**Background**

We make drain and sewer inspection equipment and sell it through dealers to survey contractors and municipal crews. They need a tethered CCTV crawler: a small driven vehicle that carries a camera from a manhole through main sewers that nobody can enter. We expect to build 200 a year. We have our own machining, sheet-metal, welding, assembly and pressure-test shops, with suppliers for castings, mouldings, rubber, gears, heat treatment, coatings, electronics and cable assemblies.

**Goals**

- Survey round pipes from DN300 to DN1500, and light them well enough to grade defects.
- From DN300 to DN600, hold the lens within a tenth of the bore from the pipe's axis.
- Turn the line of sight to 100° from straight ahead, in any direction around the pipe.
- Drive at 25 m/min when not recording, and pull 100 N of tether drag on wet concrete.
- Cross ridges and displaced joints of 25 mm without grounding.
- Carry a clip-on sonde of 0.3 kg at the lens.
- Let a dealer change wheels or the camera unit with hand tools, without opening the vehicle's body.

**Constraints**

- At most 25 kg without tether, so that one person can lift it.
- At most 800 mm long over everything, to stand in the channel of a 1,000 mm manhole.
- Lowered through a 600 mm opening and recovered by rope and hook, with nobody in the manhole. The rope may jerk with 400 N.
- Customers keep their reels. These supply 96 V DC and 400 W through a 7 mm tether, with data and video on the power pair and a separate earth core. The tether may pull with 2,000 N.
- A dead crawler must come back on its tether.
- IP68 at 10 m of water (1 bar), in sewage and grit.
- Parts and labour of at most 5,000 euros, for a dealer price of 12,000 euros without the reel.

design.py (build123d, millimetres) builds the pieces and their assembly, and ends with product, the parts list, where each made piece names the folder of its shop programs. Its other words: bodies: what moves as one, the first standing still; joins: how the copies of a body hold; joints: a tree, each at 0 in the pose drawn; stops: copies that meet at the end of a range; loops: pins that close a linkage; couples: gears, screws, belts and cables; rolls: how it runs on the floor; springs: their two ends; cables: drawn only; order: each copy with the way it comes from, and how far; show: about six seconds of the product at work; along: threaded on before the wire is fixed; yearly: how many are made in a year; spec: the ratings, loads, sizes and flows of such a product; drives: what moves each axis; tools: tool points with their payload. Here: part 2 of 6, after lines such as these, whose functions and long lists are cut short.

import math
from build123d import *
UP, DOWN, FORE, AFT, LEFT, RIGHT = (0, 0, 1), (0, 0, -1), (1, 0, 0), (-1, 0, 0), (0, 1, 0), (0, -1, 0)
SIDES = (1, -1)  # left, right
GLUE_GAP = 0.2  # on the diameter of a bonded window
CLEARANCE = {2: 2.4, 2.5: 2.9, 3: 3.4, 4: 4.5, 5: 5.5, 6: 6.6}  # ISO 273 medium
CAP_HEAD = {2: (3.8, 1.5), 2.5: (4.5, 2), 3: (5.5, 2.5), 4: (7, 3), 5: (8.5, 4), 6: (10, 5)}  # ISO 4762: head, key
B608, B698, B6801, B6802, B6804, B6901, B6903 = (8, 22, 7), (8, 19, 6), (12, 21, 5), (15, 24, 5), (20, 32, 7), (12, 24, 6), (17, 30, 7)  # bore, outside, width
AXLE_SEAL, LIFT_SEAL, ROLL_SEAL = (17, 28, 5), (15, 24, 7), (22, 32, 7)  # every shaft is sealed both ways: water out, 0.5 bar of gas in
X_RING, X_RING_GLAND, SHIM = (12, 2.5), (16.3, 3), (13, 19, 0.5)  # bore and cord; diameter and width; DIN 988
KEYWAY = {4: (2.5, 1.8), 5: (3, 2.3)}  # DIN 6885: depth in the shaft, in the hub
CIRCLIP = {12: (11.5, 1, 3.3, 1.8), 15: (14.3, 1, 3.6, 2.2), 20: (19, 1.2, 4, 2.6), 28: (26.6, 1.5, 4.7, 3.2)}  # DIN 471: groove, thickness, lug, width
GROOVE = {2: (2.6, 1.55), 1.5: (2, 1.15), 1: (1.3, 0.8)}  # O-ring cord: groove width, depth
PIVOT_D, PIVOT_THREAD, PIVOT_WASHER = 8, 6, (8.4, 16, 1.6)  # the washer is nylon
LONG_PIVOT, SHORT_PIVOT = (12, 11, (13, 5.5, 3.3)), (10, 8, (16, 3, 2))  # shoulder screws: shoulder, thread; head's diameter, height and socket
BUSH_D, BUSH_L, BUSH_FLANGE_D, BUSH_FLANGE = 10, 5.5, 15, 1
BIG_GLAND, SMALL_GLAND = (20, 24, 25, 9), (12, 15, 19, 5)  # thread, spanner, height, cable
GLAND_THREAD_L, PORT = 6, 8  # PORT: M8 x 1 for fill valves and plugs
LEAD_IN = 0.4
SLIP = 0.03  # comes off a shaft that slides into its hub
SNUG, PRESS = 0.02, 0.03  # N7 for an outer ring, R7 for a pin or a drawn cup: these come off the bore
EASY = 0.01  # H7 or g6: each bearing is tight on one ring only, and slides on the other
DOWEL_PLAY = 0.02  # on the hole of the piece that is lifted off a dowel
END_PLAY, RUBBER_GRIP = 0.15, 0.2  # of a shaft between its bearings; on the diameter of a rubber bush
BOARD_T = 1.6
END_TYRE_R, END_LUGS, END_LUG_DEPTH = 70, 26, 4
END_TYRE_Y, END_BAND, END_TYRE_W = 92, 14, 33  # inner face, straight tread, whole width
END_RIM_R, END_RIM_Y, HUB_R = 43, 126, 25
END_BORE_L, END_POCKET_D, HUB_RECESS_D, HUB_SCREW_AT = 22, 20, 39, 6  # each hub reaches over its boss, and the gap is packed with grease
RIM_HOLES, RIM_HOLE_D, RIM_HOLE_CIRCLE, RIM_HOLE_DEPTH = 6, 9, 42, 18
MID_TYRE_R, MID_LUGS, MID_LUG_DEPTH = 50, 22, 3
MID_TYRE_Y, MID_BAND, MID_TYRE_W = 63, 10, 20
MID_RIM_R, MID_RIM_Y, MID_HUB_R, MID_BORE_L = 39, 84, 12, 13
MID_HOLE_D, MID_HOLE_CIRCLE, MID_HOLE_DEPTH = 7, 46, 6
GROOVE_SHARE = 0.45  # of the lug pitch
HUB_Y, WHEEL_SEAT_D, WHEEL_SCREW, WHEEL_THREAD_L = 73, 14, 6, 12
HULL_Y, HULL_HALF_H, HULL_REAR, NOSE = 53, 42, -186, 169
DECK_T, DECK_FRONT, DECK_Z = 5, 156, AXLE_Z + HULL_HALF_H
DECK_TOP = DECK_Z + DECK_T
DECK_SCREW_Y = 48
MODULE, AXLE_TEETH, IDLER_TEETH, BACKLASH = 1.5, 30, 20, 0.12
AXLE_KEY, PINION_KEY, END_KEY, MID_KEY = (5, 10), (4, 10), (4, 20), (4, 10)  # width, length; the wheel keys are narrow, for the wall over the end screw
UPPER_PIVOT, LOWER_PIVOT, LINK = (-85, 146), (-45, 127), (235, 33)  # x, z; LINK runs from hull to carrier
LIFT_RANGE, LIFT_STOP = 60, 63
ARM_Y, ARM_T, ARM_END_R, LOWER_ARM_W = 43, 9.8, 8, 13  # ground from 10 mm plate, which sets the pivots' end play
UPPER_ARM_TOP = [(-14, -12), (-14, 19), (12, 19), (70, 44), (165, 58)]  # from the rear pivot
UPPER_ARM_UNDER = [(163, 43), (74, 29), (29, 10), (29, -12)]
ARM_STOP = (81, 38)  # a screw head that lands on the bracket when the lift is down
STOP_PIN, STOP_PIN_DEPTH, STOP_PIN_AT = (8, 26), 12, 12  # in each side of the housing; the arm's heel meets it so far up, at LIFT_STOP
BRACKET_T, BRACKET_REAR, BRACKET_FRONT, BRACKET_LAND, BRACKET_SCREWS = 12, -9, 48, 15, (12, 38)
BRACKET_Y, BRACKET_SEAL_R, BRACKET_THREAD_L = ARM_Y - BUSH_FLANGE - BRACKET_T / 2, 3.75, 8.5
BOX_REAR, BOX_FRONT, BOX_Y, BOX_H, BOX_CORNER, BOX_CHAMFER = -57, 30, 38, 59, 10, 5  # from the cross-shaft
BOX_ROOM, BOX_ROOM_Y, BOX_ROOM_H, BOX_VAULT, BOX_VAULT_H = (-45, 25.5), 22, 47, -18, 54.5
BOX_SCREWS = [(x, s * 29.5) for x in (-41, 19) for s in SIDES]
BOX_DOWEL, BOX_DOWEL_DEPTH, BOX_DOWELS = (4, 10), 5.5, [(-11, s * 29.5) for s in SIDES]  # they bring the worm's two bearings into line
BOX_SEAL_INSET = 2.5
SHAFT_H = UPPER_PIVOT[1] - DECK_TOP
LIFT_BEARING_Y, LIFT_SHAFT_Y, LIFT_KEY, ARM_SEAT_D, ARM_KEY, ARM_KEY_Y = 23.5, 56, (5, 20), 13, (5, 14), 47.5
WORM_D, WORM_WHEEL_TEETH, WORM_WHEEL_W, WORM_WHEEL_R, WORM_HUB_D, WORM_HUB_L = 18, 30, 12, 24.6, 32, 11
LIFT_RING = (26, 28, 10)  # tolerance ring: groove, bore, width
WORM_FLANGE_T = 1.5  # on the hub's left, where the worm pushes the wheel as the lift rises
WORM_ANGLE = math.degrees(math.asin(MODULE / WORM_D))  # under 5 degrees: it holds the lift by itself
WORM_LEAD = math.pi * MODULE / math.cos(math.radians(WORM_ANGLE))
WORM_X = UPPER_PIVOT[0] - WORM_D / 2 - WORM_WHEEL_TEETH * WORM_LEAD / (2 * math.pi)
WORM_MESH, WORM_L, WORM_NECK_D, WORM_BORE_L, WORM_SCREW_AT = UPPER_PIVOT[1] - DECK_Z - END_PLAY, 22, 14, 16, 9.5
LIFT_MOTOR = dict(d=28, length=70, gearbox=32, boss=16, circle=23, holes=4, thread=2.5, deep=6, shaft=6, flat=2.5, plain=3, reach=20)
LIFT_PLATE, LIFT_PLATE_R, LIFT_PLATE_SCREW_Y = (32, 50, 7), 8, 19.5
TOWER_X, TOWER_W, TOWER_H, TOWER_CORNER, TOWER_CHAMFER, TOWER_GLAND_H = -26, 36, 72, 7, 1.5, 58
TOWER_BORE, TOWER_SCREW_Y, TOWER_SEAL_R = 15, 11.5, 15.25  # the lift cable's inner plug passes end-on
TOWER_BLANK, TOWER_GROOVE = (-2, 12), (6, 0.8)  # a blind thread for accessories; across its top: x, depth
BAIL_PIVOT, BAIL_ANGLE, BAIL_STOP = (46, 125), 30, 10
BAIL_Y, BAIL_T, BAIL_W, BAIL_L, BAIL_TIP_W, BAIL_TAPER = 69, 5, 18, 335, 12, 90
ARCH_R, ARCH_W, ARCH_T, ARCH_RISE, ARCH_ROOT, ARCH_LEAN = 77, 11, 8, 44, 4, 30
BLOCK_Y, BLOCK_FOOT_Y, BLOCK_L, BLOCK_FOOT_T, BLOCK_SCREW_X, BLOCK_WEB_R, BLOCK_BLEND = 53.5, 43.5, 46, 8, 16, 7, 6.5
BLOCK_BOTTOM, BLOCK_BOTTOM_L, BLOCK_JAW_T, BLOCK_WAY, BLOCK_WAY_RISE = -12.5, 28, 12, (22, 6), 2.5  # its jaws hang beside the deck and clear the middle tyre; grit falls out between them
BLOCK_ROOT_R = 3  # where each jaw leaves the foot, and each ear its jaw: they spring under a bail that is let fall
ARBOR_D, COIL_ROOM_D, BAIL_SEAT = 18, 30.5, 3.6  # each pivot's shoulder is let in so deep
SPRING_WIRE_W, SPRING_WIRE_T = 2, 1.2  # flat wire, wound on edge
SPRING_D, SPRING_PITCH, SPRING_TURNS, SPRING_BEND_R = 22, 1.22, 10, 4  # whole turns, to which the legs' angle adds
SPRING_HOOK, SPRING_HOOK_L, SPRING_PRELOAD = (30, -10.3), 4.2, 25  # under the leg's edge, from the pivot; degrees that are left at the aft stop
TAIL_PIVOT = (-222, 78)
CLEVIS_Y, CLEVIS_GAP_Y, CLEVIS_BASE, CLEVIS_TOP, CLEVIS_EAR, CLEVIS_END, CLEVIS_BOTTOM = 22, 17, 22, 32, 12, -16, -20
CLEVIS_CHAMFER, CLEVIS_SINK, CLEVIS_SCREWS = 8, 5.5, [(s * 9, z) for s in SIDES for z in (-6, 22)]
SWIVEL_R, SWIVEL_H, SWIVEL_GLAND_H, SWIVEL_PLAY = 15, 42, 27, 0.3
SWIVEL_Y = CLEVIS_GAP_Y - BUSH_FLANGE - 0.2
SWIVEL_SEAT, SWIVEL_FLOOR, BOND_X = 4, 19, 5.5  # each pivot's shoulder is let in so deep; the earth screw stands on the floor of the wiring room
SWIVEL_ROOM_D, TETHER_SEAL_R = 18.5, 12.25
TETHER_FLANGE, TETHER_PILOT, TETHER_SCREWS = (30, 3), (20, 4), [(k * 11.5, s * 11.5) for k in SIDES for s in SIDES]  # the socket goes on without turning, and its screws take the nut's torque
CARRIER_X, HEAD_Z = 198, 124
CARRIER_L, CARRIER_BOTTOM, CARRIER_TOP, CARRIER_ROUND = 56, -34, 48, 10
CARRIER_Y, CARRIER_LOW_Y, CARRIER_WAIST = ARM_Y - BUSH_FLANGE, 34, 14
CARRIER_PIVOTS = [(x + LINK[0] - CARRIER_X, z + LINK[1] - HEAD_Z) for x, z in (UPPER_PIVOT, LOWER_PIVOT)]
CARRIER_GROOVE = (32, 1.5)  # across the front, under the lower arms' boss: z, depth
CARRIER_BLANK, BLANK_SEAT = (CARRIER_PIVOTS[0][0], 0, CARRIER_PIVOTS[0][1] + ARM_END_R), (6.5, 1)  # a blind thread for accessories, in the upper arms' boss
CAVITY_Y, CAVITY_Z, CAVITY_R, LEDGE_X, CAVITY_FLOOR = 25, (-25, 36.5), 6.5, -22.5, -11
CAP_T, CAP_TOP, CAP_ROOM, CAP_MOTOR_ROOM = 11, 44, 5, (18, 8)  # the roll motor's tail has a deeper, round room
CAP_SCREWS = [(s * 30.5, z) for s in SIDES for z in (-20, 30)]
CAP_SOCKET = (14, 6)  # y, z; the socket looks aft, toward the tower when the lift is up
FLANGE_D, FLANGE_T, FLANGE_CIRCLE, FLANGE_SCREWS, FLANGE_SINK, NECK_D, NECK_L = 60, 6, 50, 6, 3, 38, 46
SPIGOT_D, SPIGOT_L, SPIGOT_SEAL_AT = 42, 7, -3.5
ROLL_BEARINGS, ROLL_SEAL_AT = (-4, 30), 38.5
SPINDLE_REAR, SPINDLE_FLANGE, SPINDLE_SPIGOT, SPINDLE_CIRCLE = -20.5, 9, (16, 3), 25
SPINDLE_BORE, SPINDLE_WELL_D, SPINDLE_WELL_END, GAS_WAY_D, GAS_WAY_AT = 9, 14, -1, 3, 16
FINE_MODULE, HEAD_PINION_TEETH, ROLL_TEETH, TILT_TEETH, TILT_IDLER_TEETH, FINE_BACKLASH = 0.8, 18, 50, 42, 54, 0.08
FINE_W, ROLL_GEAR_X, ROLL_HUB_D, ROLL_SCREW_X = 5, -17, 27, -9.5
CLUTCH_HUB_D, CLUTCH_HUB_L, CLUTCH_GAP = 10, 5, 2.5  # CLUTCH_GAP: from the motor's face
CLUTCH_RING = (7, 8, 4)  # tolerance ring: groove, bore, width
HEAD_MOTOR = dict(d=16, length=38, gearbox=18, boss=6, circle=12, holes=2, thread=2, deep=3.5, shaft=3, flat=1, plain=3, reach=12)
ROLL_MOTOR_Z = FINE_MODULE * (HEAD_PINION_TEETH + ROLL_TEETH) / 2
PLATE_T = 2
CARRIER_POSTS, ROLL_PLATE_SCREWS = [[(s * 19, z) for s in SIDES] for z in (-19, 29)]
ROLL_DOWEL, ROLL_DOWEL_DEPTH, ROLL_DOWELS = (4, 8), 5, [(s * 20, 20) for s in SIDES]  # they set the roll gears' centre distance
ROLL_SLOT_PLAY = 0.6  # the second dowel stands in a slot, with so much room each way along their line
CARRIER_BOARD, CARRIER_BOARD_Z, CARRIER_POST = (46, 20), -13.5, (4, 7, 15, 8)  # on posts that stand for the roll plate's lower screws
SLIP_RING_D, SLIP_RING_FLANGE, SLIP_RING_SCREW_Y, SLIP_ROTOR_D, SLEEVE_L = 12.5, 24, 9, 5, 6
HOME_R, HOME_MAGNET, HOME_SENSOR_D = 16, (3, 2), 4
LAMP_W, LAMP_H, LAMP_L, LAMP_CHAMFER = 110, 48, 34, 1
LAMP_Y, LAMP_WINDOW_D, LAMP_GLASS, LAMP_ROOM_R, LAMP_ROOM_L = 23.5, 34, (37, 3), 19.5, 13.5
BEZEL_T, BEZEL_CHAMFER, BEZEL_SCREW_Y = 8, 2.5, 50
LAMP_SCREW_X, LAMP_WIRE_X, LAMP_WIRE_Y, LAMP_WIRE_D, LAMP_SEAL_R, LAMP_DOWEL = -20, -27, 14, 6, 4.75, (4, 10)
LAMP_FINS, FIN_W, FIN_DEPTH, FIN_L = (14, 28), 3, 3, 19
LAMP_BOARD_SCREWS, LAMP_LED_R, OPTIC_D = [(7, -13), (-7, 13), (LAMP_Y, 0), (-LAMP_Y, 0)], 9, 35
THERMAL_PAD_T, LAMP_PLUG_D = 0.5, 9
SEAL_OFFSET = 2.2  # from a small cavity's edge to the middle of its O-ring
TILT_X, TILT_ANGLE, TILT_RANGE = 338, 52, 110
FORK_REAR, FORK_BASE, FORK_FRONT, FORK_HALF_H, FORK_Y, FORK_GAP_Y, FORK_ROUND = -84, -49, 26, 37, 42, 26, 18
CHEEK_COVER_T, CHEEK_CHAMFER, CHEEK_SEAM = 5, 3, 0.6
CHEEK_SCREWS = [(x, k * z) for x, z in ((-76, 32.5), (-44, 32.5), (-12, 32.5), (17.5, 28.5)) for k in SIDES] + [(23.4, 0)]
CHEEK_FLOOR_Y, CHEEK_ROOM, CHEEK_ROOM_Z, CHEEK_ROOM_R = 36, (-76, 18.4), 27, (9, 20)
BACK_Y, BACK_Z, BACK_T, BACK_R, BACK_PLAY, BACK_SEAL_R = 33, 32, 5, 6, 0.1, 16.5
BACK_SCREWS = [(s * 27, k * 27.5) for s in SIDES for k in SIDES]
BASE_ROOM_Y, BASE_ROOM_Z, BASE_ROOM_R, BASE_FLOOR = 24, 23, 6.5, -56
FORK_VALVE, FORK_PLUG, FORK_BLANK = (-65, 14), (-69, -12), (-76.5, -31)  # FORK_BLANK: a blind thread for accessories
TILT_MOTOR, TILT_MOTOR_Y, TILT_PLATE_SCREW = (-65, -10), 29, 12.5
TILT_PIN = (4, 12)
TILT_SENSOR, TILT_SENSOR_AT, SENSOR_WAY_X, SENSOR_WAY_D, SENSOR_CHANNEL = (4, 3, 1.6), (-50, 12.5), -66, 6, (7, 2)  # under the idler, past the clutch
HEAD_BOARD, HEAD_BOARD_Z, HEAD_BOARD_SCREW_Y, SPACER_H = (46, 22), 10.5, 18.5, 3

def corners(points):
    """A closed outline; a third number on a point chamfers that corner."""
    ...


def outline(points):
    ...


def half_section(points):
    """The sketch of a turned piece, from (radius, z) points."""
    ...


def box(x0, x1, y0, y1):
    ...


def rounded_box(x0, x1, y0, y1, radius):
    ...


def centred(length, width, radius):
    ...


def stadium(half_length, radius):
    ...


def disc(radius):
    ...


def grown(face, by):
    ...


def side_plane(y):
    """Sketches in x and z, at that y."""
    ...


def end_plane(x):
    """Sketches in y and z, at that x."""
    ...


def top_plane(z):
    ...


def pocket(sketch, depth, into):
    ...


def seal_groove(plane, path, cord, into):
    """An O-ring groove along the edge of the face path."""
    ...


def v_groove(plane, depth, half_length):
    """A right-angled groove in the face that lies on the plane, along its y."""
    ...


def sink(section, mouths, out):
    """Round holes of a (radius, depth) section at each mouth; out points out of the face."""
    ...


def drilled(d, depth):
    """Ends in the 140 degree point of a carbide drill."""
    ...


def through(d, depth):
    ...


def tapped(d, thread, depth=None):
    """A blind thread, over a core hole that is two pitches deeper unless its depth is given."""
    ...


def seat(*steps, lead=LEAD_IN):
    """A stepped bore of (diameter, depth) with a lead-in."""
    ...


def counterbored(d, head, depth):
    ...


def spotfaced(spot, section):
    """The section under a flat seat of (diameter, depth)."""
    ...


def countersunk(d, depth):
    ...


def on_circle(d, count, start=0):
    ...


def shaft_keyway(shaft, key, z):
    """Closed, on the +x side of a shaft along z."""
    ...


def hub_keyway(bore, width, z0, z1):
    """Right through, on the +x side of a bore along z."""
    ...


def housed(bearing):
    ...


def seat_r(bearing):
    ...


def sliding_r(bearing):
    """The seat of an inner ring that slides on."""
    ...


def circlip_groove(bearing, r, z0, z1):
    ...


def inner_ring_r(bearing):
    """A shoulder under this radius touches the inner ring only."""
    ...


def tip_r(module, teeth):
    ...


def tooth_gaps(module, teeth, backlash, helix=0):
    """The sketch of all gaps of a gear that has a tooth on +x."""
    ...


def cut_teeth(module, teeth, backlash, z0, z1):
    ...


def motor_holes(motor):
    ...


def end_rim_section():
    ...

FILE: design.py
def middle_rim_section():
    bore, inner, face = WHEEL_SEAT_D / 2, MID_TYRE_Y - HUB_Y, MID_RIM_Y - HUB_Y
    rib = [(MID_RIM_R, inner + 4), (MID_RIM_R + 2, inner + 4, 0.5), (MID_RIM_R + 2, inner + 10, 0.5), (MID_RIM_R, inner + 10)]
    return [(bore, 0, 0.3), (HUB_RECESS_D / 2, 0), (HUB_RECESS_D / 2, inner, 0.5), (MID_RIM_R, inner), *rib, (MID_RIM_R, face, 0.5), (MID_HUB_R, face), (MID_HUB_R, MID_BORE_L, 0.5), (bore, MID_BORE_L, 0.3)]


def make_middle_rim():
    with BuildPart() as rim:
        revolve(half_section(middle_rim_section()))
        hub_keyway(WHEEL_SEAT_D, MID_KEY[0], 0, MID_BORE_L)
        sink(drilled(MID_HOLE_D, MID_HOLE_DEPTH), [(x, y, MID_RIM_Y - HUB_Y) for x, y in on_circle(MID_HOLE_CIRCLE, RIM_HOLES)], UP)
    return rim.part


def tyre(radius, rim_r, z, band, width, depth, lugs, rim_section):
    """A straight band, then a shoulder that curves in to the rim, to sit in a round pipe. It is moulded over the rim."""
    def shoulder(r, end_r, end_z):
        run, rise = r - end_r, end_z - z - band
        return ThreePointArc((r, z + band), (r - 0.4 * run, z + band + 0.57 * rise), (end_r, end_z))

    with BuildPart() as rubber:
        with BuildSketch(Plane.XZ):
            with BuildLine():
                Polyline((rim_r + 2, z + width), (0, z + width), (0, z), (radius, z), (radius, z + band))
                shoulder(radius, rim_r + 2, z + width)
            make_face()
        revolve()
        with BuildSketch(Plane.XZ, mode=Mode.PRIVATE) as floor:
            with BuildLine():
                Polyline((rim_r + 1, z + width - depth / 2), (rim_r + 1, z + width), (radius + 1, z + width), (radius + 1, z), (radius - depth, z), (radius - depth, z + band))
                shoulder(radius - depth, rim_r + 1, z + width - depth / 2)
            make_face()
        groove = revolve(floor.sketch, revolution_arc=GROOVE_SHARE * 360 / lugs, mode=Mode.PRIVATE)
        with PolarLocations(0, lugs):
            add(groove, mode=Mode.SUBTRACT)
        rim = [p for p in corners(rim_section) if p[0] >= rim_r - 1]
        revolve(half_section([(0, rim[0][1]), *rim, (0, rim[-1][1])]), mode=Mode.SUBTRACT)
    return rubber.part


def make_end_tyre():
    return tyre(END_TYRE_R, END_RIM_R, END_TYRE_Y - HUB_Y, END_BAND, END_TYRE_W, END_LUG_DEPTH, END_LUGS, end_rim_section())


def make_middle_tyre():
    return tyre(MID_TYRE_R, MID_RIM_R, MID_TYRE_Y - HUB_Y, MID_BAND, MID_TYRE_W, MID_LUG_DEPTH, MID_LUGS, middle_rim_section())


# ================================================================ lift
def box_outline():
    return outline([(BOX_REAR, -BOX_Y, BOX_CORNER), (BOX_FRONT, -BOX_Y), (BOX_FRONT, BOX_Y), (BOX_REAR, BOX_Y, BOX_CORNER)])


def box_seal_path():
    path = Face(box_outline().outer_wire().offset_2d(-BOX_SEAL_INSET, kind=Kind.INTERSECTION))
    return path.fillet_2d(6, path.vertices())


def stop_pin_centre():
    """From the cross-shaft."""
    return tuple(Vector(UPPER_ARM_TOP[0][0] - STOP_PIN[0] / 2, STOP_PIN_AT).rotate(Axis.Z, LIFT_STOP))[:2]


STOP_PIN_X, STOP_PIN_Z = stop_pin_centre()


def make_lift_housing():
    """From the deck's top under the cross-shaft."""
    with BuildPart() as housing:
        extrude(box_outline(), BOX_H, dir=UP)
        chamfer(housing.edges().group_by(Axis.Z)[-1], BOX_CHAMFER)
        pocket(rounded_box(*BOX_ROOM, -BOX_ROOM_Y, BOX_ROOM_Y, CAVITY_R), BOX_ROOM_H, UP)
        pocket(rounded_box(BOX_VAULT, BOX_ROOM[1], -BOX_ROOM_Y, BOX_ROOM_Y, CAVITY_R), BOX_VAULT_H, UP)
        sink(seat(housed(B608), (B608[1] - 5, B608[2] + 0.6)), [(WORM_X - UPPER_PIVOT[0], 0, BOX_ROOM_H)], DOWN)
        for side in SIDES:
            sink(seat((B6802[1] - SNUG, BOX_Y - LIFT_BEARING_Y), (B6802[1] - 3, BOX_Y - BOX_ROOM_Y)), [(0, side * BOX_Y, SHAFT_H)], (0, side, 0))
            sink(drilled(STOP_PIN[0] - PRESS, STOP_PIN_DEPTH + 0.5), [(STOP_PIN_X, side * BOX_Y, SHAFT_H + STOP_PIN_Z)], (0, side, 0))
        seal_groove(Plane.XY, box_seal_path(), 1.5, UP)
        sink(tapped(4, 8.5), [(x, y, 0) for x, y in BOX_SCREWS], DOWN)
        sink(drilled(BOX_DOWEL[0] - PRESS, BOX_DOWEL_DEPTH + 1), [(x, y, 0) for x, y in BOX_DOWELS], DOWN)
    return housing.part


LIFT_CLIP_Y = LIFT_BEARING_Y + B6802[2]
LIFT_KEY_AT, ARM_SEAT_R = WORM_HUB_L / 2, (ARM_SEAT_D - SLIP) / 2


def lift_shaft_section():
    """Hardened and ground. Bearings, hub and arms all slide on, the arms up to a shoulder."""
    r = sliding_r(B6802)
    half = [*circlip_groove(B6802, r, LIFT_CLIP_Y, LIFT_CLIP_Y + 1.1), (r, ARM_Y, 0.3), (ARM_SEAT_R, ARM_Y), (ARM_SEAT_R, LIFT_SHAFT_Y, 0.6), (0, LIFT_SHAFT_Y)]
    return [(r, -z, *rest) for r, z, *rest in reversed(half)] + half


def make_lift_shaft():
    with BuildPart() as shaft:
        revolve(half_section(lift_shaft_section()))
        shaft_keyway(B6802[0], LIFT_KEY, LIFT_KEY_AT)
        for side in SIDES:
            shaft_keyway(ARM_SEAT_D, ARM_KEY, side * ARM_KEY_Y)
    return shaft.part


WORM_TIP_R, WORM_ROOT_R = WORM_D / 2 + MODULE, WORM_D / 2 - 1.25 * MODULE
WORM_GROOVE = WORM_LEAD / 2 - 2.5 * MODULE * math.tan(math.radians(20)) + BACKLASH  # width at the root
WORM_TOP, WORM_TOP_R = DECK_T + BOX_ROOM_H - END_PLAY, (B608[0] - EASY) / 2


def worm_section():
    low, high, neck = WORM_MESH - WORM_L / 2, WORM_MESH + WORM_L / 2, WORM_NECK_D / 2
    return [(0, 0), (seat_r(B6901), 0, 0.5), (seat_r(B6901), B6901[2]), (neck, B6901[2]), (neck, low), (WORM_TIP_R, low, 2), (WORM_TIP_R, high, 2), (6, high),
            (6, WORM_TOP), (WORM_TOP_R, WORM_TOP), (WORM_TOP_R, WORM_TOP + B608[2], 0.5), (0, WORM_TOP + B608[2])]


def make_worm():
    """One start, right-handed, greased; it comes out through the deck with its motor"""
    first, over = WORM_MESH - 3.5 * WORM_LEAD, WORM_TIP_R + 0.2
    mouth = WORM_GROOVE / 2 + (over - WORM_ROOT_R) * math.tan(math.radians(20))
    groove = half_section([(WORM_ROOT_R, first - WORM_GROOVE / 2), (over, first - mouth), (over, first + mouth), (WORM_ROOT_R, first + WORM_GROOVE / 2)])
    one_turn = Solid.sweep(groove, Edge.make_helix(WORM_LEAD, WORM_LEAD, WORM_D / 2, center=(0, 0, first)), is_frenet=True)
    with BuildPart() as worm:
        revolve(Rot(0, 0, 90) * half_section(worm_section()))
        for k in range(7):
            add(Pos(0, 0, k * WORM_LEAD) * one_turn, mode=Mode.SUBTRACT, clean=False)
        sink(drilled(LIFT_MOTOR["shaft"], WORM_BORE_L), [(0, 0, 0)], DOWN)
        sink(through(4, WORM_NECK_D / 2), [(WORM_NECK_D / 2, 0, WORM_SCREW_AT)], FORE)
    return worm.part


WORM_WHEEL_SCREW_AT = (WORM_WHEEL_W + WORM_HUB_L) / 2


def worm_hub_section():
    bore, half, floor, land, ring = B6802[0] / 2, WORM_WHEEL_W / 2, LIFT_RING[0] / 2, (LIFT_RING[1] - 2 * SLIP) / 2, LIFT_RING[2] / 2 + 0.05
    back, end, clip = -half - WORM_FLANGE_T, half + WORM_HUB_L, circlip_groove(LIFT_RING[1:], land, half, half + CIRCLIP[LIFT_RING[1]][1] + 0.1)
    return [(bore, back, 0.4), (WORM_HUB_D / 2, back, 0.3), (WORM_HUB_D / 2, -half), (land, -half), (land, -ring), (floor, -ring), (floor, ring), (land, ring), *clip,
            (land, end, 0.5), (bore, end, 0.4)]


def make_worm_wheel_hub():
    """Carries the worm wheel on a tolerance ring, which slips at 30 N m: when the head is knocked, or a dead lift is raised by hand.
    A flange and a circlip keep the slipping wheel centred on the worm"""
    half = WORM_WHEEL_W / 2
    with BuildPart() as hub:
        revolve(half_section(worm_hub_section()))
        hub_keyway(B6802[0], LIFT_KEY[0], -half - WORM_FLANGE_T, half + WORM_HUB_L)
        sink(through(4, LIFT_RING[1] / 2), [(-LIFT_RING[1] / 2, 0, WORM_WHEEL_SCREW_AT)], AFT)
    return hub.part


def make_worm_wheel():
    """Throated: each gap follows the worm round at its lead angle, and the flanks touch around the middle of the wheel's width"""
    bore, half, hob_r = LIFT_RING[1] / 2, WORM_WHEEL_W / 2, WORM_D / 2 + 2  # the hob is larger than the worm, which crowns the teeth
    centres = UPPER_PIVOT[0] - WORM_X - WORM_D / 2 + hob_r
    hob = Axis((centres, 0, 0), LEFT)
    gap = Rot(0, 0, -180 / WORM_WHEEL_TEETH) * tooth_gaps(MODULE, WORM_WHEEL_TEETH, 2.5 * BACKLASH, WORM_ANGLE)[0]
    gash = Rot(0, 0, 180 / WORM_WHEEL_TEETH) * Solid.revolve(gap.rotate(hob, -60), 120, hob).rotate(Axis.X, -WORM_ANGLE)
    with BuildPart() as wheel:
        revolve(half_section([(bore, -half, 0.6), (WORM_WHEEL_R, -half), (WORM_WHEEL_R, half), (bore, half, 0.6)]))
        Torus(centres, hob_r - MODULE, mode=Mode.SUBTRACT)
        with PolarLocations(0, WORM_WHEEL_TEETH):
            add(gash, mode=Mode.SUBTRACT)
    return wheel.part


def make_lift_plate():
    """Hangs the lift motor under the deck, and backs the worm's lower bearing"""
    thick = LIFT_PLATE[2]
    with BuildPart() as plate:
        extrude(centred(*LIFT_PLATE[:2], LIFT_PLATE_R), thick, dir=DOWN)
        sink(through(LIFT_MOTOR["boss"], thick), [(0, 0, 0)], UP)
        sink(countersunk(LIFT_MOTOR["thread"], thick), [(x, y, 0) for x, y in motor_holes(LIFT_MOTOR)], UP)
        sink(through(CLEARANCE[4], thick), [(0, s * LIFT_PLATE_SCREW_Y, 0) for s in SIDES], UP)
    return plate.part


ARM_SCREW_TOP, ARM_LEAD_IN = UPPER_ARM_TOP[1][1], 0.3


def make_upper_arm():
    """Cranked, and keyed on the cross-shaft at its origin."""
    with BuildPart() as arm:
        with BuildSketch() as flat:
            with BuildLine():
                Polyline(*UPPER_ARM_UNDER, *UPPER_ARM_TOP)
                eye = CenterArc(LINK, ARM_END_R, 0, 360, mode=Mode.PRIVATE)
                top, under = PointArcTangentLine(UPPER_ARM_TOP[-1], eye, Side.LEFT), PointArcTangentLine(UPPER_ARM_UNDER[0], eye, Side.RIGHT)
                ThreePointArc(top @ 1, (LINK[0] + ARM_END_R, LINK[1]), under @ 1)
            make_face()
            fillet([v for v in flat.vertices() if v.X < UPPER_ARM_TOP[-1][0] + 1], 5)
            Rectangle(ARM_KEY[0], ARM_SEAT_D / 2 + KEYWAY[ARM_KEY[0]][1], align=(Align.CENTER, Align.MIN), mode=Mode.SUBTRACT)
        extrude(amount=ARM_T, dir=UP)
        for z, out in ((0, DOWN), (ARM_T, UP)):
            sink(seat((ARM_SEAT_D, ARM_T / 2), lead=ARM_LEAD_IN), [(0, 0, z)], out)
        sink(through(BUSH_D, ARM_T), [(*LINK, ARM_T)], UP)
        sink(through(5, ARM_T), [(*ARM_STOP, ARM_T)], UP)
        sink(through(4, ARM_SCREW_TOP), [(0, ARM_SCREW_TOP, ARM_T / 2)], LEFT)
    return arm.part


def make_lower_arm():
    length = math.hypot(*LINK)
    with BuildPart() as arm:
        with BuildSketch() as flat:
            Rectangle(length, LOWER_ARM_W, align=(Align.MIN, Align.CENTER))
            with Locations((0, 0), (length, 0)):
                Circle(ARM_END_R)
            fillet([v for v in flat.vertices() if abs(v.Y) > 1], 10)
        extrude(amount=ARM_T)
        sink(through(BUSH_D, ARM_T), [(x, 0, ARM_T) for x in (0, length)], UP)
    return arm.part


BRACKET_FOOT = DECK_TOP - LOWER_PIVOT[1]


def make_lift_bracket():
    """From the lower arm's pivot; its top is the lift's lower stop, and its milled foot seals the screws' holes in the deck."""
    top = UPPER_PIVOT[1] + ARM_STOP[1] - CAP_HEAD[5][0] / 2 - LOWER_PIVOT[1]
    with BuildPart() as bracket:
        with BuildSketch() as flat:
            Polygon((BRACKET_REAR, BRACKET_FOOT), (BRACKET_FRONT, BRACKET_FOOT), (BRACKET_FRONT, top), (BRACKET_FRONT - BRACKET_LAND, top), (BRACKET_REAR, 6), align=None)
            fillet([v for v in flat.vertices() if v.Y > 0], 3)
        extrude(amount=BRACKET_T)
        sink(through(PIVOT_THREAD, BRACKET_T), [(0, 0, BRACKET_T)], UP)
        sink(tapped(4, BRACKET_THREAD_L), [(x, BRACKET_FOOT, BRACKET_T / 2) for x in BRACKET_SCREWS], RIGHT)
    return bracket.part


def tower_outline():
    half = TOWER_W / 2
    return outline([(-half, -half, TOWER_CORNER), (half, -half), (half, half), (-half, half, TOWER_CORNER)])


def make_cable_tower():
    half = TOWER_W / 2
    with BuildPart() as tower:
        extrude(tower_outline(), TOWER_H, dir=UP)
        chamfer(tower.edges().group_by(Axis.Z)[-1], TOWER_CHAMFER)
        v_groove(Plane((TOWER_GROOVE[0], 0, TOWER_H)), TOWER_GROOVE[1], half)
        sink(drilled(TOWER_BORE, TOWER_GLAND_H), [(0, 0, 0)], DOWN)
        sink(tapped(BIG_GLAND[0], 9, half + 5), [(half, 0, TOWER_GLAND_H)], FORE)
        sink(tapped(4, 8.5), [(0, s * TOWER_SCREW_Y, 0) for s in SIDES], DOWN)
        sink(tapped(3, 6), [(*TOWER_BLANK, TOWER_H)], UP)
        seal_groove(Plane.XY, disc(TOWER_SEAL_R), 1.5, UP)
    return tower.part

# ================================================================ bail and tail
ARBOR_L, BLOCK_EAR_T, BLOCK_FOOT = BAIL_Y - BUSH_FLANGE - BLOCK_Y, BAIL_Y + BAIL_T - BLOCK_Y, DECK_TOP - BAIL_PIVOT[1]
BLOCK_TOP, BLOCK_WAY_X = BLOCK_FOOT + BLOCK_FOOT_T, (BLOCK_WAY[0] - BLOCK_WAY[1]) / 2
BLOCK_HOLES = [(k * BLOCK_SCREW_X, DECK_SCREW_Y - BLOCK_Y, BLOCK_TOP) for k in SIDES]


def stop_height(x):
    """Of a leg's edge, so far fore or aft of the pivot, when the bail lies on that stop."""
    return abs(x) * math.tan(math.radians(BAIL_STOP)) - BAIL_W / 2 / math.cos(math.radians(BAIL_STOP))


def block_outline(*top):
    half, low = BLOCK_L / 2, BLOCK_BOTTOM_L / 2
    return outline([(-half, BLOCK_FOOT), (-low, BLOCK_BOTTOM), (low, BLOCK_BOTTOM), (half, BLOCK_FOOT), *top])


def block_foot():
    with BuildSketch() as foot:
        add(box(-BLOCK_L / 2, BLOCK_L / 2, BLOCK_FOOT, BLOCK_TOP))
        Circle(BLOCK_WEB_R)
        fillet([v for v in foot.vertices() if abs(v.X) < BLOCK_SCREW_X and abs(v.Y - BLOCK_TOP) < 0.01], BLOCK_BLEND)
    return foot.face()


def make_bail_block():
    """From the bail's pivot on the left. The spring lies round its arbor between two jaws, whose ears stop the bail fore and aft."""
    half, face = BLOCK_L / 2, side_plane(0)
    with BuildPart() as coil_room:
        extrude(face * disc(COIL_ROOM_D / 2), BLOCK_EAR_T, dir=LEFT)
        fillet(coil_room.edges().sort_by(Axis.Y)[0], BLOCK_ROOT_R)
    with BuildPart() as block:
        extrude(face * block_outline((half, BLOCK_TOP), (-half, BLOCK_TOP)), BLOCK_JAW_T, dir=LEFT)
        extrude(face * block_outline(*[(x, stop_height(x)) for x in (half, 0, -half)]), BLOCK_EAR_T, dir=LEFT)
        fillet(block.edges().filter_by_position(Axis.Y, BLOCK_JAW_T - 0.01, BLOCK_JAW_T + 0.01).filter_by_position(Axis.Z, stop_height(0), stop_height(half)), BLOCK_ROOT_R)
        add(coil_room.part, mode=Mode.SUBTRACT)
        pocket(face * grown(box(-BLOCK_WAY_X, BLOCK_WAY_X, BLOCK_BOTTOM, BLOCK_BOTTOM + BLOCK_WAY_RISE), BLOCK_WAY[1] / 2), BLOCK_EAR_T, LEFT)
        extrude(face * disc(ARBOR_D / 2), ARBOR_L, dir=LEFT)
        extrude(face * block_foot(), BLOCK_Y - BLOCK_FOOT_Y, dir=RIGHT)
        sink(spotfaced((PIVOT_D + DOWEL_PLAY, BAIL_SEAT), tapped(PIVOT_THREAD, BAIL_SEAT + SHORT_PIVOT[1] + 2)), [(0, ARBOR_L, 0)], LEFT)
        sink(through(CLEARANCE[4], BLOCK_FOOT_T), BLOCK_HOLES, UP)
    return block.part


def spring_path(side):
    """Along z from the block's face. A tail lies on the front jaw, the coils wind tighter as the bail goes forward, and a hook passes under its leg."""
    r, bend, lie = SPRING_D / 2, SPRING_BEND_R, BLOCK_TOP + SPRING_WIRE_W / 2
    hook = Vector(*SPRING_HOOK).rotate(Axis.Z, BAIL_ANGLE)
    start, end = math.asin((lie - bend) / (r + bend)), math.atan2(hook.Y, hook.X) + math.acos(r / hook.length)
    turns = SPRING_TURNS + (start - end) / (2 * math.pi) % 1
    low, high = SPRING_WIRE_T / 2, SPRING_WIRE_T / 2 + turns * SPRING_PITCH
    entry, leave, hook = Vector(r * math.cos(start), -side * r * math.sin(start), low), Vector(r * math.cos(end), -side * r * math.sin(end), high), Vector(hook.X, -side * hook.Y, high)
    knee, along = Vector((r + bend) * math.cos(start), -side * lie, low), (hook - leave).normalized()
    heel, toe = hook - along * bend, hook + Vector(0, 0, bend)
    coils = Edge.make_helix(SPRING_PITCH, high - low, r, center=(0, 0, low), lefthand=side < 0).rotate(Axis.Z, -side * math.degrees(start))
    return [Edge.make_line((BLOCK_L / 2, knee.Y, low), knee), Edge.make_tangent_arc(knee, AFT, entry), coils, Edge.make_line(leave, heel),
            Edge.make_tangent_arc(heel, along, toe), Edge.make_line(toe, toe + Vector(0, 0, SPRING_HOOK_L))]


def bail_spring(side):
    """The pair gives 1.2 N m at the front stop, against 1.1 N m of weight, and still 0.2 N m at the aft stop"""
    tail, knee, coils, *leg = spring_path(side)
    wall = SPRING_WIRE_W + 0.05
    with BuildPart() as spring:
        add(make_ring(SPRING_D - wall, SPRING_D + wall, (coils @ 1).Z + SPRING_WIRE_T / 2))
        for path in (Wire([tail, knee]), Wire(leg)):
            with BuildSketch(Plane(path @ 0, x_dir=UP, z_dir=path % 0)):
                Rectangle(SPRING_WIRE_T, SPRING_WIRE_W)
            sweep(path=path)
    return spring.part


def make_left_bail_spring():
    return bail_spring(1)


def make_right_bail_spring():
    return bail_spring(-1)


def make_bail_leg():
    half, tip = BAIL_W / 2, BAIL_TIP_W / 2
    with BuildPart() as leg:
        with BuildSketch() as flat:
            Polygon((0, -half), (BAIL_L - BAIL_TAPER, -half), (BAIL_L + tip, -tip), (BAIL_L + tip, tip), (BAIL_L - BAIL_TAPER, half), (0, half), align=None)
            fillet(flat.vertices().group_by(Axis.X)[-1], 2)
            Circle(half)
        extrude(amount=BAIL_T)
        sink(through(BUSH_D, BAIL_T), [(0, 0, BAIL_T)], UP)
    return leg.part


def make_bail_arch():
    """Welded between the legs' tips; the lowering hook takes it at its crown, with twice the crawler's weight in a jerk."""
    with BuildPart() as arch:
        with BuildSketch():
            with Locations((ARCH_RISE - ARCH_R, 0)):
                Circle(ARCH_R)
                Circle(ARCH_R - ARCH_W, mode=Mode.SUBTRACT)
            with Locations((-ARCH_ROOT, 0)):
                Rectangle(2 * ARCH_RISE, 2 * BAIL_Y, align=(Align.MIN, Align.CENTER), mode=Mode.INTERSECT)
        extrude(amount=ARCH_T)
    return arch.part


CLEVIS_FACE = HULL_REAR - TAIL_PIVOT[0]


def clevis_gap():
    """Its floor stops the swivel when it trails."""
    return top_plane(-SWIVEL_R - SWIVEL_PLAY) * rounded_box(CLEVIS_END - 2 * CAVITY_R, CLEVIS_BASE, -CLEVIS_GAP_Y, CLEVIS_GAP_Y, CAVITY_R)


def make_tail_clevis():
    side = [(CLEVIS_FACE, CLEVIS_BOTTOM), (CLEVIS_FACE, CLEVIS_TOP), (CLEVIS_BASE, CLEVIS_TOP), (CLEVIS_BASE, CLEVIS_EAR), (CLEVIS_END, CLEVIS_EAR, CLEVIS_CHAMFER), (CLEVIS_END, CLEVIS_BOTTOM)]
    with BuildPart() as clevis:
        extrude(side_plane(-CLEVIS_Y) * outline(side), 2 * CLEVIS_Y, dir=LEFT)
        pocket(clevis_gap(), CLEVIS_TOP + SWIVEL_R, UP)
        sink(through(BUSH_D, 2 * CLEVIS_Y), [(0, CLEVIS_Y, 0)], LEFT)
        sink(counterbored(5, CAVITY_R + CLEVIS_SINK, CLEVIS_FACE - CLEVIS_BASE + CAVITY_R), [(CLEVIS_BASE - CAVITY_R, y, z) for y, z in CLEVIS_SCREWS], AFT)
    return clevis.part


def swivel_outline():
    with BuildSketch() as side:
        Circle(SWIVEL_R)
        Rectangle(2 * SWIVEL_R, SWIVEL_H, align=(Align.CENTER, Align.MIN))
    return side.face()


def make_tail_swivel():
    """Carries the tether's socket: it trails in the pipe, and stands up in the manhole."""
    with BuildPart() as swivel:
        extrude(side_plane(-SWIVEL_Y) * swivel_outline(), 2 * SWIVEL_Y, dir=LEFT)
        for side in SIDES:
            sink(seat((PIVOT_D + DOWEL_PLAY, SWIVEL_SEAT), (PIVOT_THREAD, SWIVEL_Y), lead=0), [(0, side * SWIVEL_Y, 0)], (0, side, 0))
        sink(seat((TETHER_PILOT[0], TETHER_PILOT[1] + 0.5), (SWIVEL_ROOM_D, SWIVEL_H - SWIVEL_FLOOR)), [(0, 0, SWIVEL_H)], UP)
        seal_groove(top_plane(SWIVEL_H), disc(TETHER_SEAL_R), 1.5, DOWN)
        sink(tapped(3, 8), [(x, y, SWIVEL_H) for x, y in TETHER_SCREWS], UP)
        sink(tapped(3, 6.5), [(BOND_X, 0, SWIVEL_FLOOR)], UP)
        sink(through(SMALL_GLAND[0], SWIVEL_Y - 4), [(0, -SWIVEL_Y, SWIVEL_GLAND_H)], RIGHT)
    return swivel.part


# ================================================================ carrier and lamp pod
def cavity_outline():
    return rounded_box(-CAVITY_Y, CAVITY_Y, *CAVITY_Z, CAVITY_R)


def carrier_outline():
    boss_x, boss_z = CARRIER_PIVOTS[0]
    with BuildSketch() as side:
        Polygon((-CARRIER_L, CARRIER_BOTTOM), (0, CARRIER_BOTTOM), (0, CARRIER_TOP), (boss_x + ARM_END_R, CARRIER_TOP), (boss_x + ARM_END_R, boss_z), (-CARRIER_L, boss_z), align=None)
        fillet(side.vertices().sort_by_distance((0, CARRIER_TOP))[0], CARRIER_ROUND)
        fillet(side.vertices().sort_by_distance((boss_x + ARM_END_R, CARRIER_TOP))[0], 5.5)
        with Locations((boss_x, boss_z)):
            Circle(ARM_END_R)
    return side.face()


def waist_outline(side):
    """What is cut from the carrier's flank, to clear the hull's horn."""
    wide, low = 20, CARRIER_BOTTOM - 8
    face = outline([(side * y, z) for y, z in ((CARRIER_LOW_Y, low), (CARRIER_LOW_Y + wide, low), (CARRIER_LOW_Y + wide, CARRIER_WAIST + wide), (CARRIER_LOW_Y, CARRIER_WAIST))])
    return face.fillet_2d(CAVITY_R, face.vertices().sort_by_distance((side * CARRIER_LOW_Y, CARRIER_WAIST))[:1])


def roll_gear_rooms():
    return disc(tip_r(FINE_MODULE, ROLL_TEETH) + 1.2), Pos(0, ROLL_MOTOR_Z) * disc(tip_r(FINE_MODULE, HEAD_PINION_TEETH) + 1)


def make_carrier():
    with BuildPart() as carrier:
        extrude(side_plane(-CARRIER_Y) * carrier_outline(), 2 * CARRIER_Y, dir=LEFT)
        for s in SIDES:
            pocket(end_plane(0) * waist_outline(s), CARRIER_L, AFT)
            sink(tapped(PIVOT_THREAD, 12.5), [(x, s * CARRIER_Y, z) for x, z in CARRIER_PIVOTS], (0, s, 0))
        pocket(end_plane(LEDGE_X) * cavity_outline(), CARRIER_L + LEDGE_X, AFT)
        for room in roll_gear_rooms():
            pocket(end_plane(CAVITY_FLOOR) * room, CAVITY_FLOOR - LEDGE_X, AFT)
        sink(seat((SPIGOT_D, -CAVITY_FLOOR), lead=0.8), [(0, 0, 0)], FORE)
        sink(tapped(3, 8), [(0, y, z) for y, z in on_circle(FLANGE_CIRCLE, FLANGE_SCREWS)], FORE)
        sink(tapped(4, 7), [(LEDGE_X, y, z) for y, z in CARRIER_POSTS + ROLL_PLATE_SCREWS], AFT)
        sink(drilled(ROLL_DOWEL[0] - PRESS, ROLL_DOWEL_DEPTH + 1), [(LEDGE_X, y, z) for y, z in ROLL_DOWELS], AFT)
        sink(tapped(3, 10), [(-CARRIER_L, y, z) for y, z in CAP_SCREWS], AFT)
        v_groove(Plane((0, 0, CARRIER_GROOVE[0]), x_dir=UP, z_dir=FORE), CARRIER_GROOVE[1], CARRIER_Y)
        sink(spotfaced(BLANK_SEAT, tapped(3, 7)), [CARRIER_BLANK], UP)
        sink(tapped(5, 7.5), [(LAMP_SCREW_X, 0, CARRIER_TOP)], UP)
        sink(seat((2 * LAMP_SEAL_R + 1.5, GROOVE[1.5][1]), (LAMP_WIRE_D, CARRIER_TOP - CAVITY_Z[1]), lead=0), [(LAMP_WIRE_X, LAMP_WIRE_Y, CARRIER_TOP)], UP)
        sink(drilled(LAMP_DOWEL[0] - PRESS, LAMP_DOWEL[1] / 2 + 1), [(LAMP_WIRE_X, -LAMP_WIRE_Y, CARRIER_TOP)], UP)
    return carrier.part


def cap_outline():
    return end_plane(-CAP_T) * rounded_box(-CARRIER_LOW_Y, CARRIER_LOW_Y, CARRIER_BOTTOM, CAP_TOP, 3)


def make_carrier_cap():
    """Closes the carrier's rear and takes the lift cable's socket; x = 0 is its sealing face."""
    with BuildPart() as cap:
        extrude(cap_outline(), CAP_T, dir=FORE)
        pocket(end_plane(0) * cavity_outline(), CAP_ROOM, AFT)
        sink(through(*CAP_MOTOR_ROOM), [(0, 0, ROLL_MOTOR_Z)], FORE)
        seal_groove(end_plane(0), grown(cavity_outline(), SEAL_OFFSET), 1.5, AFT)
        sink(through(BIG_GLAND[0], CAP_T), [(0, *CAP_SOCKET)], FORE)
        sink(through(CLEARANCE[3], CAP_T), [(0, y, z) for y, z in CAP_SCREWS], FORE)
    return cap.part


def lamp_outline():
    return stadium((LAMP_W - LAMP_H) / 2, LAMP_H / 2)


def make_lamp_housing():
    with BuildPart() as pod:
        extrude(end_plane(0) * lamp_outline(), LAMP_L, dir=AFT)
        chamfer(pod.edges().group_by(Axis.X)[0], LAMP_CHAMFER)
        pocket(end_plane(0) * stadium(LAMP_Y, LAMP_ROOM_R), LAMP_ROOM_L, AFT)
        seal_groove(end_plane(0), stadium(LAMP_Y, LAMP_ROOM_R + SEAL_OFFSET), 1.5, AFT)
        pocket([Pos(-LAMP_L, s * y, LAMP_H / 2) * stadium(FIN_L - FIN_W / 2, FIN_W / 2) for y in LAMP_FINS for s in SIDES], FIN_DEPTH, DOWN)
        sink(through(CLEARANCE[5], LAMP_H), [(LAMP_SCREW_X, 0, LAMP_H / 2)], UP)
        sink(drilled(LAMP_WIRE_D, LAMP_H / 2 + 4), [(LAMP_WIRE_X, LAMP_WIRE_Y, -LAMP_H / 2)], DOWN)
        sink(drilled(LAMP_PLUG_D, -LAMP_WIRE_X - LAMP_ROOM_L + 1), [(-LAMP_ROOM_L, LAMP_WIRE_Y, 0)], FORE)
        sink(drilled(LAMP_DOWEL[0] + 0.1, LAMP_DOWEL[1] / 2 + 1), [(LAMP_WIRE_X, -LAMP_WIRE_Y, -LAMP_H / 2)], DOWN)
        sink(tapped(3, 8.5), [(0, s * BEZEL_SCREW_Y, 0) for s in SIDES], FORE)
        sink(tapped(2.5, 5.5), [(-LAMP_ROOM_L, y, z) for y, z in LAMP_BOARD_SCREWS], FORE)
    return pod.part


def make_lamp_bezel():
    with BuildPart() as bezel:
        extrude(lamp_outline(), BEZEL_T, dir=UP)
        chamfer(bezel.edges().group_by(Axis.Z)[-1], BEZEL_CHAMFER)
        sink(seat((LAMP_WINDOW_D, BEZEL_T), lead=0.8), [(s * LAMP_Y, 0, BEZEL_T) for s in SIDES], UP)
        sink(through(LAMP_GLASS[0] + GLUE_GAP, BEZEL_T - 2), [(s * LAMP_Y, 0, 0) for s in SIDES], DOWN)
        sink(counterbored(3, 3.3, BEZEL_T), [(s * BEZEL_SCREW_Y, 0, BEZEL_T) for s in SIDES], UP)
    return bezel.part


def make_lamp_board():
    """Vias under its LEDs lead their heat to the thermal pad."""
    with BuildPart() as board:
        extrude(stadium(LAMP_Y, LAMP_ROOM_R - 0.5), BOARD_T, dir=UP)
        sink(through(2.7, BOARD_T), [(x, y, BOARD_T) for x, y in LAMP_BOARD_SCREWS], UP)
    return board.part


def make_thermal_pad():
    """Filled silicone, 3 W/m K: it insulates the lamp board's back, and passes its heat to the housing"""
    with BuildPart() as pad:
        extrude(stadium(LAMP_Y, LAMP_ROOM_R - 0.5), THERMAL_PAD_T, dir=UP)
        sink(through(3, THERMAL_PAD_T), [(x, y, THERMAL_PAD_T) for x, y in LAMP_BOARD_SCREWS], UP)
        sink(through(LAMP_PLUG_D, THERMAL_PAD_T), [(LAMP_WIRE_Y, 0, THERMAL_PAD_T)], UP)
    return pad.part


def make_carrier_board():
    """Shares the lift cable out to slip ring, roll motor, home sensor and lamps, each by its own plug"""
    with BuildPart() as board:
        extrude(centred(*CARRIER_BOARD, 5), BOARD_T, dir=UP)
        sink(through(4.3, BOARD_T), [(y, z - CARRIER_BOARD_Z, BOARD_T) for y, z in CARRIER_POSTS], UP)
    return board.part


# ================================================================ roll axis (along z, from the carrier's front face)
def collar_section():
    spigot, bore, (wide, deep) = (SPIGOT_D - 2 * SLIP) / 2, (B6804[1] - SNUG) / 2, GROOVE[1.5]
    groove = [(spigot, SPIGOT_SEAL_AT - wide / 2), (SPIGOT_D / 2 - deep, SPIGOT_SEAL_AT - wide / 2), (SPIGOT_D / 2 - deep, SPIGOT_SEAL_AT + wide / 2), (spigot, SPIGOT_SEAL_AT + wide / 2)]
    rear, front = ROLL_BEARINGS[0] + B6804[2], ROLL_BEARINGS[1]
    return [(bore, -SPIGOT_L, LEAD_IN), (spigot, -SPIGOT_L, 0.6), *groove, (spigot, 0), (FLANGE_D / 2, 0, 0.3), (FLANGE_D / 2, FLANGE_T, 0.8), (NECK_D / 2 + 2, FLANGE_T), (NECK_D / 2 + 2, FLANGE_T + 3, 0.8),
            (NECK_D / 2, FLANGE_T + 3), (NECK_D / 2, NECK_L, 0.5), (bore, NECK_L, 0.6), (bore, front), (bore - 2, front), (bore - 2, rear), (bore, rear)]


def make_collar():
    with BuildPart() as collar:
        revolve(half_section(collar_section()))
        sink(counterbored(3, FLANGE_SINK, FLANGE_T), [(x, y, FLANGE_T) for x, y in on_circle(FLANGE_CIRCLE, FLANGE_SCREWS)], UP)
    return collar.part


SPINDLE_FACE = TILT_X + FORK_REAR - CARRIER_X
SPINDLE_FLAT, SPINDLE_FLAT_W = B6804[0] / 2 - 0.7, 5


def spindle_section():
    r, land, flange = sliding_r(B6804), ROLL_SEAL[0] / 2, SPINDLE_FACE - SPINDLE_FLANGE
    shoulder, spigot, end = ROLL_BEARINGS[1] + B6804[2], (SPINDLE_SPIGOT[0] - SLIP) / 2, SPINDLE_FACE + SPINDLE_SPIGOT[1]
    return [(SPINDLE_WELL_D / 2, SPINDLE_REAR, 0.3), (r, SPINDLE_REAR, 0.5), *circlip_groove(B6804, r, ROLL_GEAR_X - 1.3, ROLL_GEAR_X), (r, shoulder), (land, shoulder, 0.3), (land, flange),
            (NECK_D / 2, flange, 0.5), (NECK_D / 2, SPINDLE_FACE, 0.3), (spigot, SPINDLE_FACE), (spigot, end, 0.5), (SPINDLE_BORE / 2, end), (SPINDLE_BORE / 2, SPINDLE_WELL_END), (SPINDLE_WELL_D / 2, SPINDLE_WELL_END)]


def make_roll_spindle():
    """Hollow, with the slip ring in its tail; the cross hole lets the head's gas into carrier and lamp pod"""
    with BuildPart() as spindle:
        revolve(half_section(spindle_section()))
        pocket(Plane((SPINDLE_FLAT, 0, ROLL_SCREW_X), x_dir=UP, z_dir=FORE) * box(-SPINDLE_FLAT_W / 2, SPINDLE_FLAT_W / 2, -10, 10), 2, FORE)
        sink(through(GAS_WAY_D, B6804[0] / 2), [(B6804[0] / 2, 0, GAS_WAY_AT)], FORE)
        sink(tapped(3, 6), [(x, y, SPINDLE_FACE) for x, y in on_circle(SPINDLE_CIRCLE, 4, 45)], UP)
    return spindle.part


def roll_gear_section():
    bore, tip, end = B6804[0] / 2, tip_r(FINE_MODULE, ROLL_TEETH), ROLL_BEARINGS[0] - ROLL_GEAR_X
    return [(bore, 0, 0.3), (tip, 0), (tip, FINE_W), (ROLL_HUB_D / 2, FINE_W), (ROLL_HUB_D / 2, end - 0.5), (inner_ring_r(B6804), end - 0.5), (inner_ring_r(B6804), end), (bore, end, 0.3)]


def make_roll_gear():
    with BuildPart() as gear:
        revolve(half_section(roll_gear_section()))
        cut_teeth(FINE_MODULE, ROLL_TEETH, FINE_BACKLASH, 0, FINE_W)
        sink(through(3, ROLL_HUB_D / 2), [(ROLL_HUB_D / 2, 0, ROLL_SCREW_X - ROLL_GEAR_X)], FORE)
        sink(through(HOME_MAGNET[0] + 0.1, HOME_MAGNET[1]), [(0, -HOME_R, 0)], DOWN)
    return gear.part


def clutch_hub_section():
    bore, hub, floor, land = HEAD_MOTOR["shaft"] / 2, CLUTCH_HUB_D / 2, CLUTCH_RING[0] / 2, (CLUTCH_RING[1] - 2 * SLIP) / 2
    lip, end = CLUTCH_HUB_L + CLUTCH_RING[2] + 0.1, CLUTCH_HUB_L + FINE_W
    return [(bore, 0), (hub, 0, 0.3), (hub, CLUTCH_HUB_L), (floor, CLUTCH_HUB_L), (floor, lip), (land, lip), (land, end, 0.3), (bore, end)]


def make_clutch_hub():
    """Carries a head pinion on a tolerance ring, which slips at 0.5 N m when the head is knocked"""
    with BuildPart() as hub:
        revolve(half_section(clutch_hub_section()))
        sink(through(3, CLUTCH_HUB_D / 2), [(CLUTCH_HUB_D / 2, 0, CLUTCH_HUB_L / 2)], FORE)
    return hub.part


def head_pinion_section():
    bore, tip = CLUTCH_RING[1] / 2, tip_r(FINE_MODULE, HEAD_PINION_TEETH)
    return [(bore, 0, 0.3), (tip, 0), (tip, FINE_W), (bore, FINE_W)]


def make_head_pinion():
    with BuildPart() as pinion:
        revolve(half_section(head_pinion_section()))
        cut_teeth(FINE_MODULE, HEAD_PINION_TEETH, FINE_BACKLASH, 0, FINE_W)
    return pinion.part


def head_motor_seat(x, y, play):
    sink(through(HEAD_MOTOR["boss"] + play, PLATE_T), [(x, y, PLATE_T)], UP)
    sink(countersunk(2, PLATE_T), [(x + u, y + v, PLATE_T) for u, v in motor_holes(HEAD_MOTOR)], UP)


def roll_dowel_slot():
    return Pos(*ROLL_DOWELS[1]) * stadium(ROLL_SLOT_PLAY, (ROLL_DOWEL[0] + DOWEL_PLAY) / 2)


def make_roll_plate():
    """Carries the roll motor, the slip ring and the home sensor"""
    with BuildPart() as plate:
        extrude(grown(cavity_outline(), -0.3), PLATE_T, dir=UP)
        head_motor_seat(0, ROLL_MOTOR_Z, DOWEL_PLAY)
        sink(through(ROLL_DOWEL[0] + DOWEL_PLAY, PLATE_T), [(*ROLL_DOWELS[0], PLATE_T)], UP)
        pocket(roll_dowel_slot(), PLATE_T, UP)
        sink(through(SLIP_RING_D + 0.2, PLATE_T), [(0, 0, PLATE_T)], UP)
        sink(through(2, PLATE_T), [(s * SLIP_RING_SCREW_Y, 0, PLATE_T) for s in SIDES], UP)
        sink(through(HOME_SENSOR_D + 0.2, PLATE_T), [(0, -HOME_R, PLATE_T)], UP)
        sink(through(CLEARANCE[4], PLATE_T), [(x, y, PLATE_T) for x, y in CARRIER_POSTS + ROLL_PLATE_SCREWS], UP)
    return plate.part


# ================================================================ fork and tilt axis
def cheek_outline():
    face = outline([(FORK_REAR, -FORK_HALF_H), (FORK_FRONT, -FORK_HALF_H), (FORK_FRONT, FORK_HALF_H), (FORK_REAR, FORK_HALF_H)])
    return face.fillet_2d(FORK_ROUND, face.vertices().group_by(Axis.X)[-1])


def cheek_room():
    face = outline([(CHEEK_ROOM[0], -CHEEK_ROOM_Z), (CHEEK_ROOM[1], -CHEEK_ROOM_Z), (CHEEK_ROOM[1], CHEEK_ROOM_Z), (CHEEK_ROOM[0], CHEEK_ROOM_Z)])
    face = face.fillet_2d(CHEEK_ROOM_R[1], face.vertices().group_by(Axis.X)[-1])
    return face.fillet_2d(CHEEK_ROOM_R[0], face.vertices().group_by(Axis.X)[0])


def base_room():
    return rounded_box(-BASE_ROOM_Y, BASE_ROOM_Y, -BASE_ROOM_Z, BASE_ROOM_Z, BASE_ROOM_R)


def tilt_plate_outline():
    return stadium(TILT_PLATE_SCREW - 5, HEAD_MOTOR["d"] / 2 + 1)


def tilt_plate_recess():
    return side_plane(-TILT_MOTOR_Y) * Pos(*TILT_MOTOR) * Rot(0, 0, 90) * grown(tilt_plate_outline(), 0.2)


def sensor_channel():
    (x, z), (width, depth) = TILT_SENSOR_AT, SENSOR_CHANNEL
    return side_plane(depth - CHEEK_FLOOR_Y) * Pos((x + SENSOR_WAY_X) / 2, z) * stadium((x - SENSOR_WAY_X) / 2, width / 2)


def tilt_idler_centre():
    """Where the idler meets both the motor's pinion and the trunnion's gear."""
    near, far = (FINE_MODULE * (TILT_IDLER_TEETH + teeth) / 2 for teeth in (HEAD_PINION_TEETH, TILT_TEETH))
    span = math.hypot(*TILT_MOTOR)
    angle = math.atan2(TILT_MOTOR[1], TILT_MOTOR[0]) - math.acos((far**2 + span**2 - near**2) / (2 * far * span))
    return far * math.cos(angle), far * math.sin(angle)


TILT_IDLER = tilt_idler_centre()
TILT_BEARING_Y = CHEEK_FLOOR_Y - B6801[2]
TILT_GEAR_Y = CHEEK_FLOOR_Y + 0.5
SHIM_ROOM = (SHIM[1] + 0.2, B6801[2] + SHIM[2] + 0.3)  # diameter, and depth under the cheek's floor
SHIM_Y, TILT_WAY_D = CHEEK_FLOOR_Y - SHIM_ROOM[1], X_RING[0] + 0.5
BASE_WAYS = {1: HEAD_MOTOR["d"] + 0.5, -1: HEAD_MOTOR["d"] + 0.05}  # for wires on the left; on the right it centres the tilt motor


def make_fork():
    motor_x, motor_z = TILT_MOTOR
    with BuildPart() as fork:
        extrude(side_plane(-FORK_Y) * cheek_outline(), 2 * FORK_Y, dir=LEFT)
        chamfer(fork.faces().filter_by(Axis.Y).edges(), CHEEK_SEAM)
        pocket(end_plane(FORK_BASE) * box(-FORK_GAP_Y, FORK_GAP_Y, -FORK_HALF_H, FORK_HALF_H), FORK_FRONT - FORK_BASE, FORE)
        pocket(end_plane(FORK_REAR) * back_outline(), BACK_T, FORE)
        pocket(end_plane(FORK_REAR) * base_room(), BASE_FLOOR - FORK_REAR, FORE)
        sink(tapped(3, 6), [(FORK_REAR + BACK_T, y, z) for y, z in BACK_SCREWS], AFT)
        sink(tapped(3, 4.2), [(BASE_FLOOR, s * HEAD_BOARD_SCREW_Y, HEAD_BOARD_Z) for s in SIDES], AFT)
        for side in SIDES:
            out, wall = (0, side, 0), CHEEK_FLOOR_Y - FORK_GAP_Y
            pocket(side_plane(side * CHEEK_FLOOR_Y) * cheek_room(), FORK_Y - CHEEK_FLOOR_Y, out)
            seal_groove(side_plane(side * FORK_Y), grown(cheek_room(), SEAL_OFFSET), 1.5, (0, -side, 0))
            sink(seat(housed(B6801), SHIM_ROOM, (X_RING_GLAND[0], SHIM_ROOM[1] + X_RING_GLAND[1]), (TILT_WAY_D, wall)), [(0, side * CHEEK_FLOOR_Y, 0)], out)
            sink(through(BASE_WAYS[side], CHEEK_FLOOR_Y - BASE_ROOM_Y + BASE_ROOM_R), [(motor_x, side * CHEEK_FLOOR_Y, motor_z)], out)
            sink(tapped(2.5, 6.5), [(x, side * FORK_Y, z) for x, z in CHEEK_SCREWS], out)
        pocket(tilt_plate_recess(), CHEEK_FLOOR_Y - TILT_MOTOR_Y, RIGHT)
        pocket(sensor_channel(), SENSOR_CHANNEL[1], RIGHT)
        sink(through(SENSOR_WAY_D, CHEEK_FLOOR_Y - BASE_ROOM_Y + 1), [(SENSOR_WAY_X, -CHEEK_FLOOR_Y, TILT_SENSOR_AT[1])], RIGHT)
        sink(tapped(2, 5), [(motor_x, -TILT_MOTOR_Y, motor_z + k * TILT_PLATE_SCREW) for k in SIDES], RIGHT)
        sink(drilled(TILT_PIN[0] - PRESS, TILT_PIN[1] - (FORK_Y - CHEEK_FLOOR_Y) + 0.5), [(TILT_IDLER[0], -CHEEK_FLOOR_Y, TILT_IDLER[1])], RIGHT)
        sink(through(PORT, FORK_HALF_H - BASE_ROOM_Z + 1), [(x, y, FORK_HALF_H) for x, y in (FORK_VALVE, FORK_PLUG)], UP)
        sink(tapped(2.5, 4.8), [(*FORK_BLANK, FORK_HALF_H)], UP)
    return fork.part


def back_outline(less=0.0):
    return centred(2 * (BACK_Y - less), 2 * (BACK_Z - less), BACK_R)
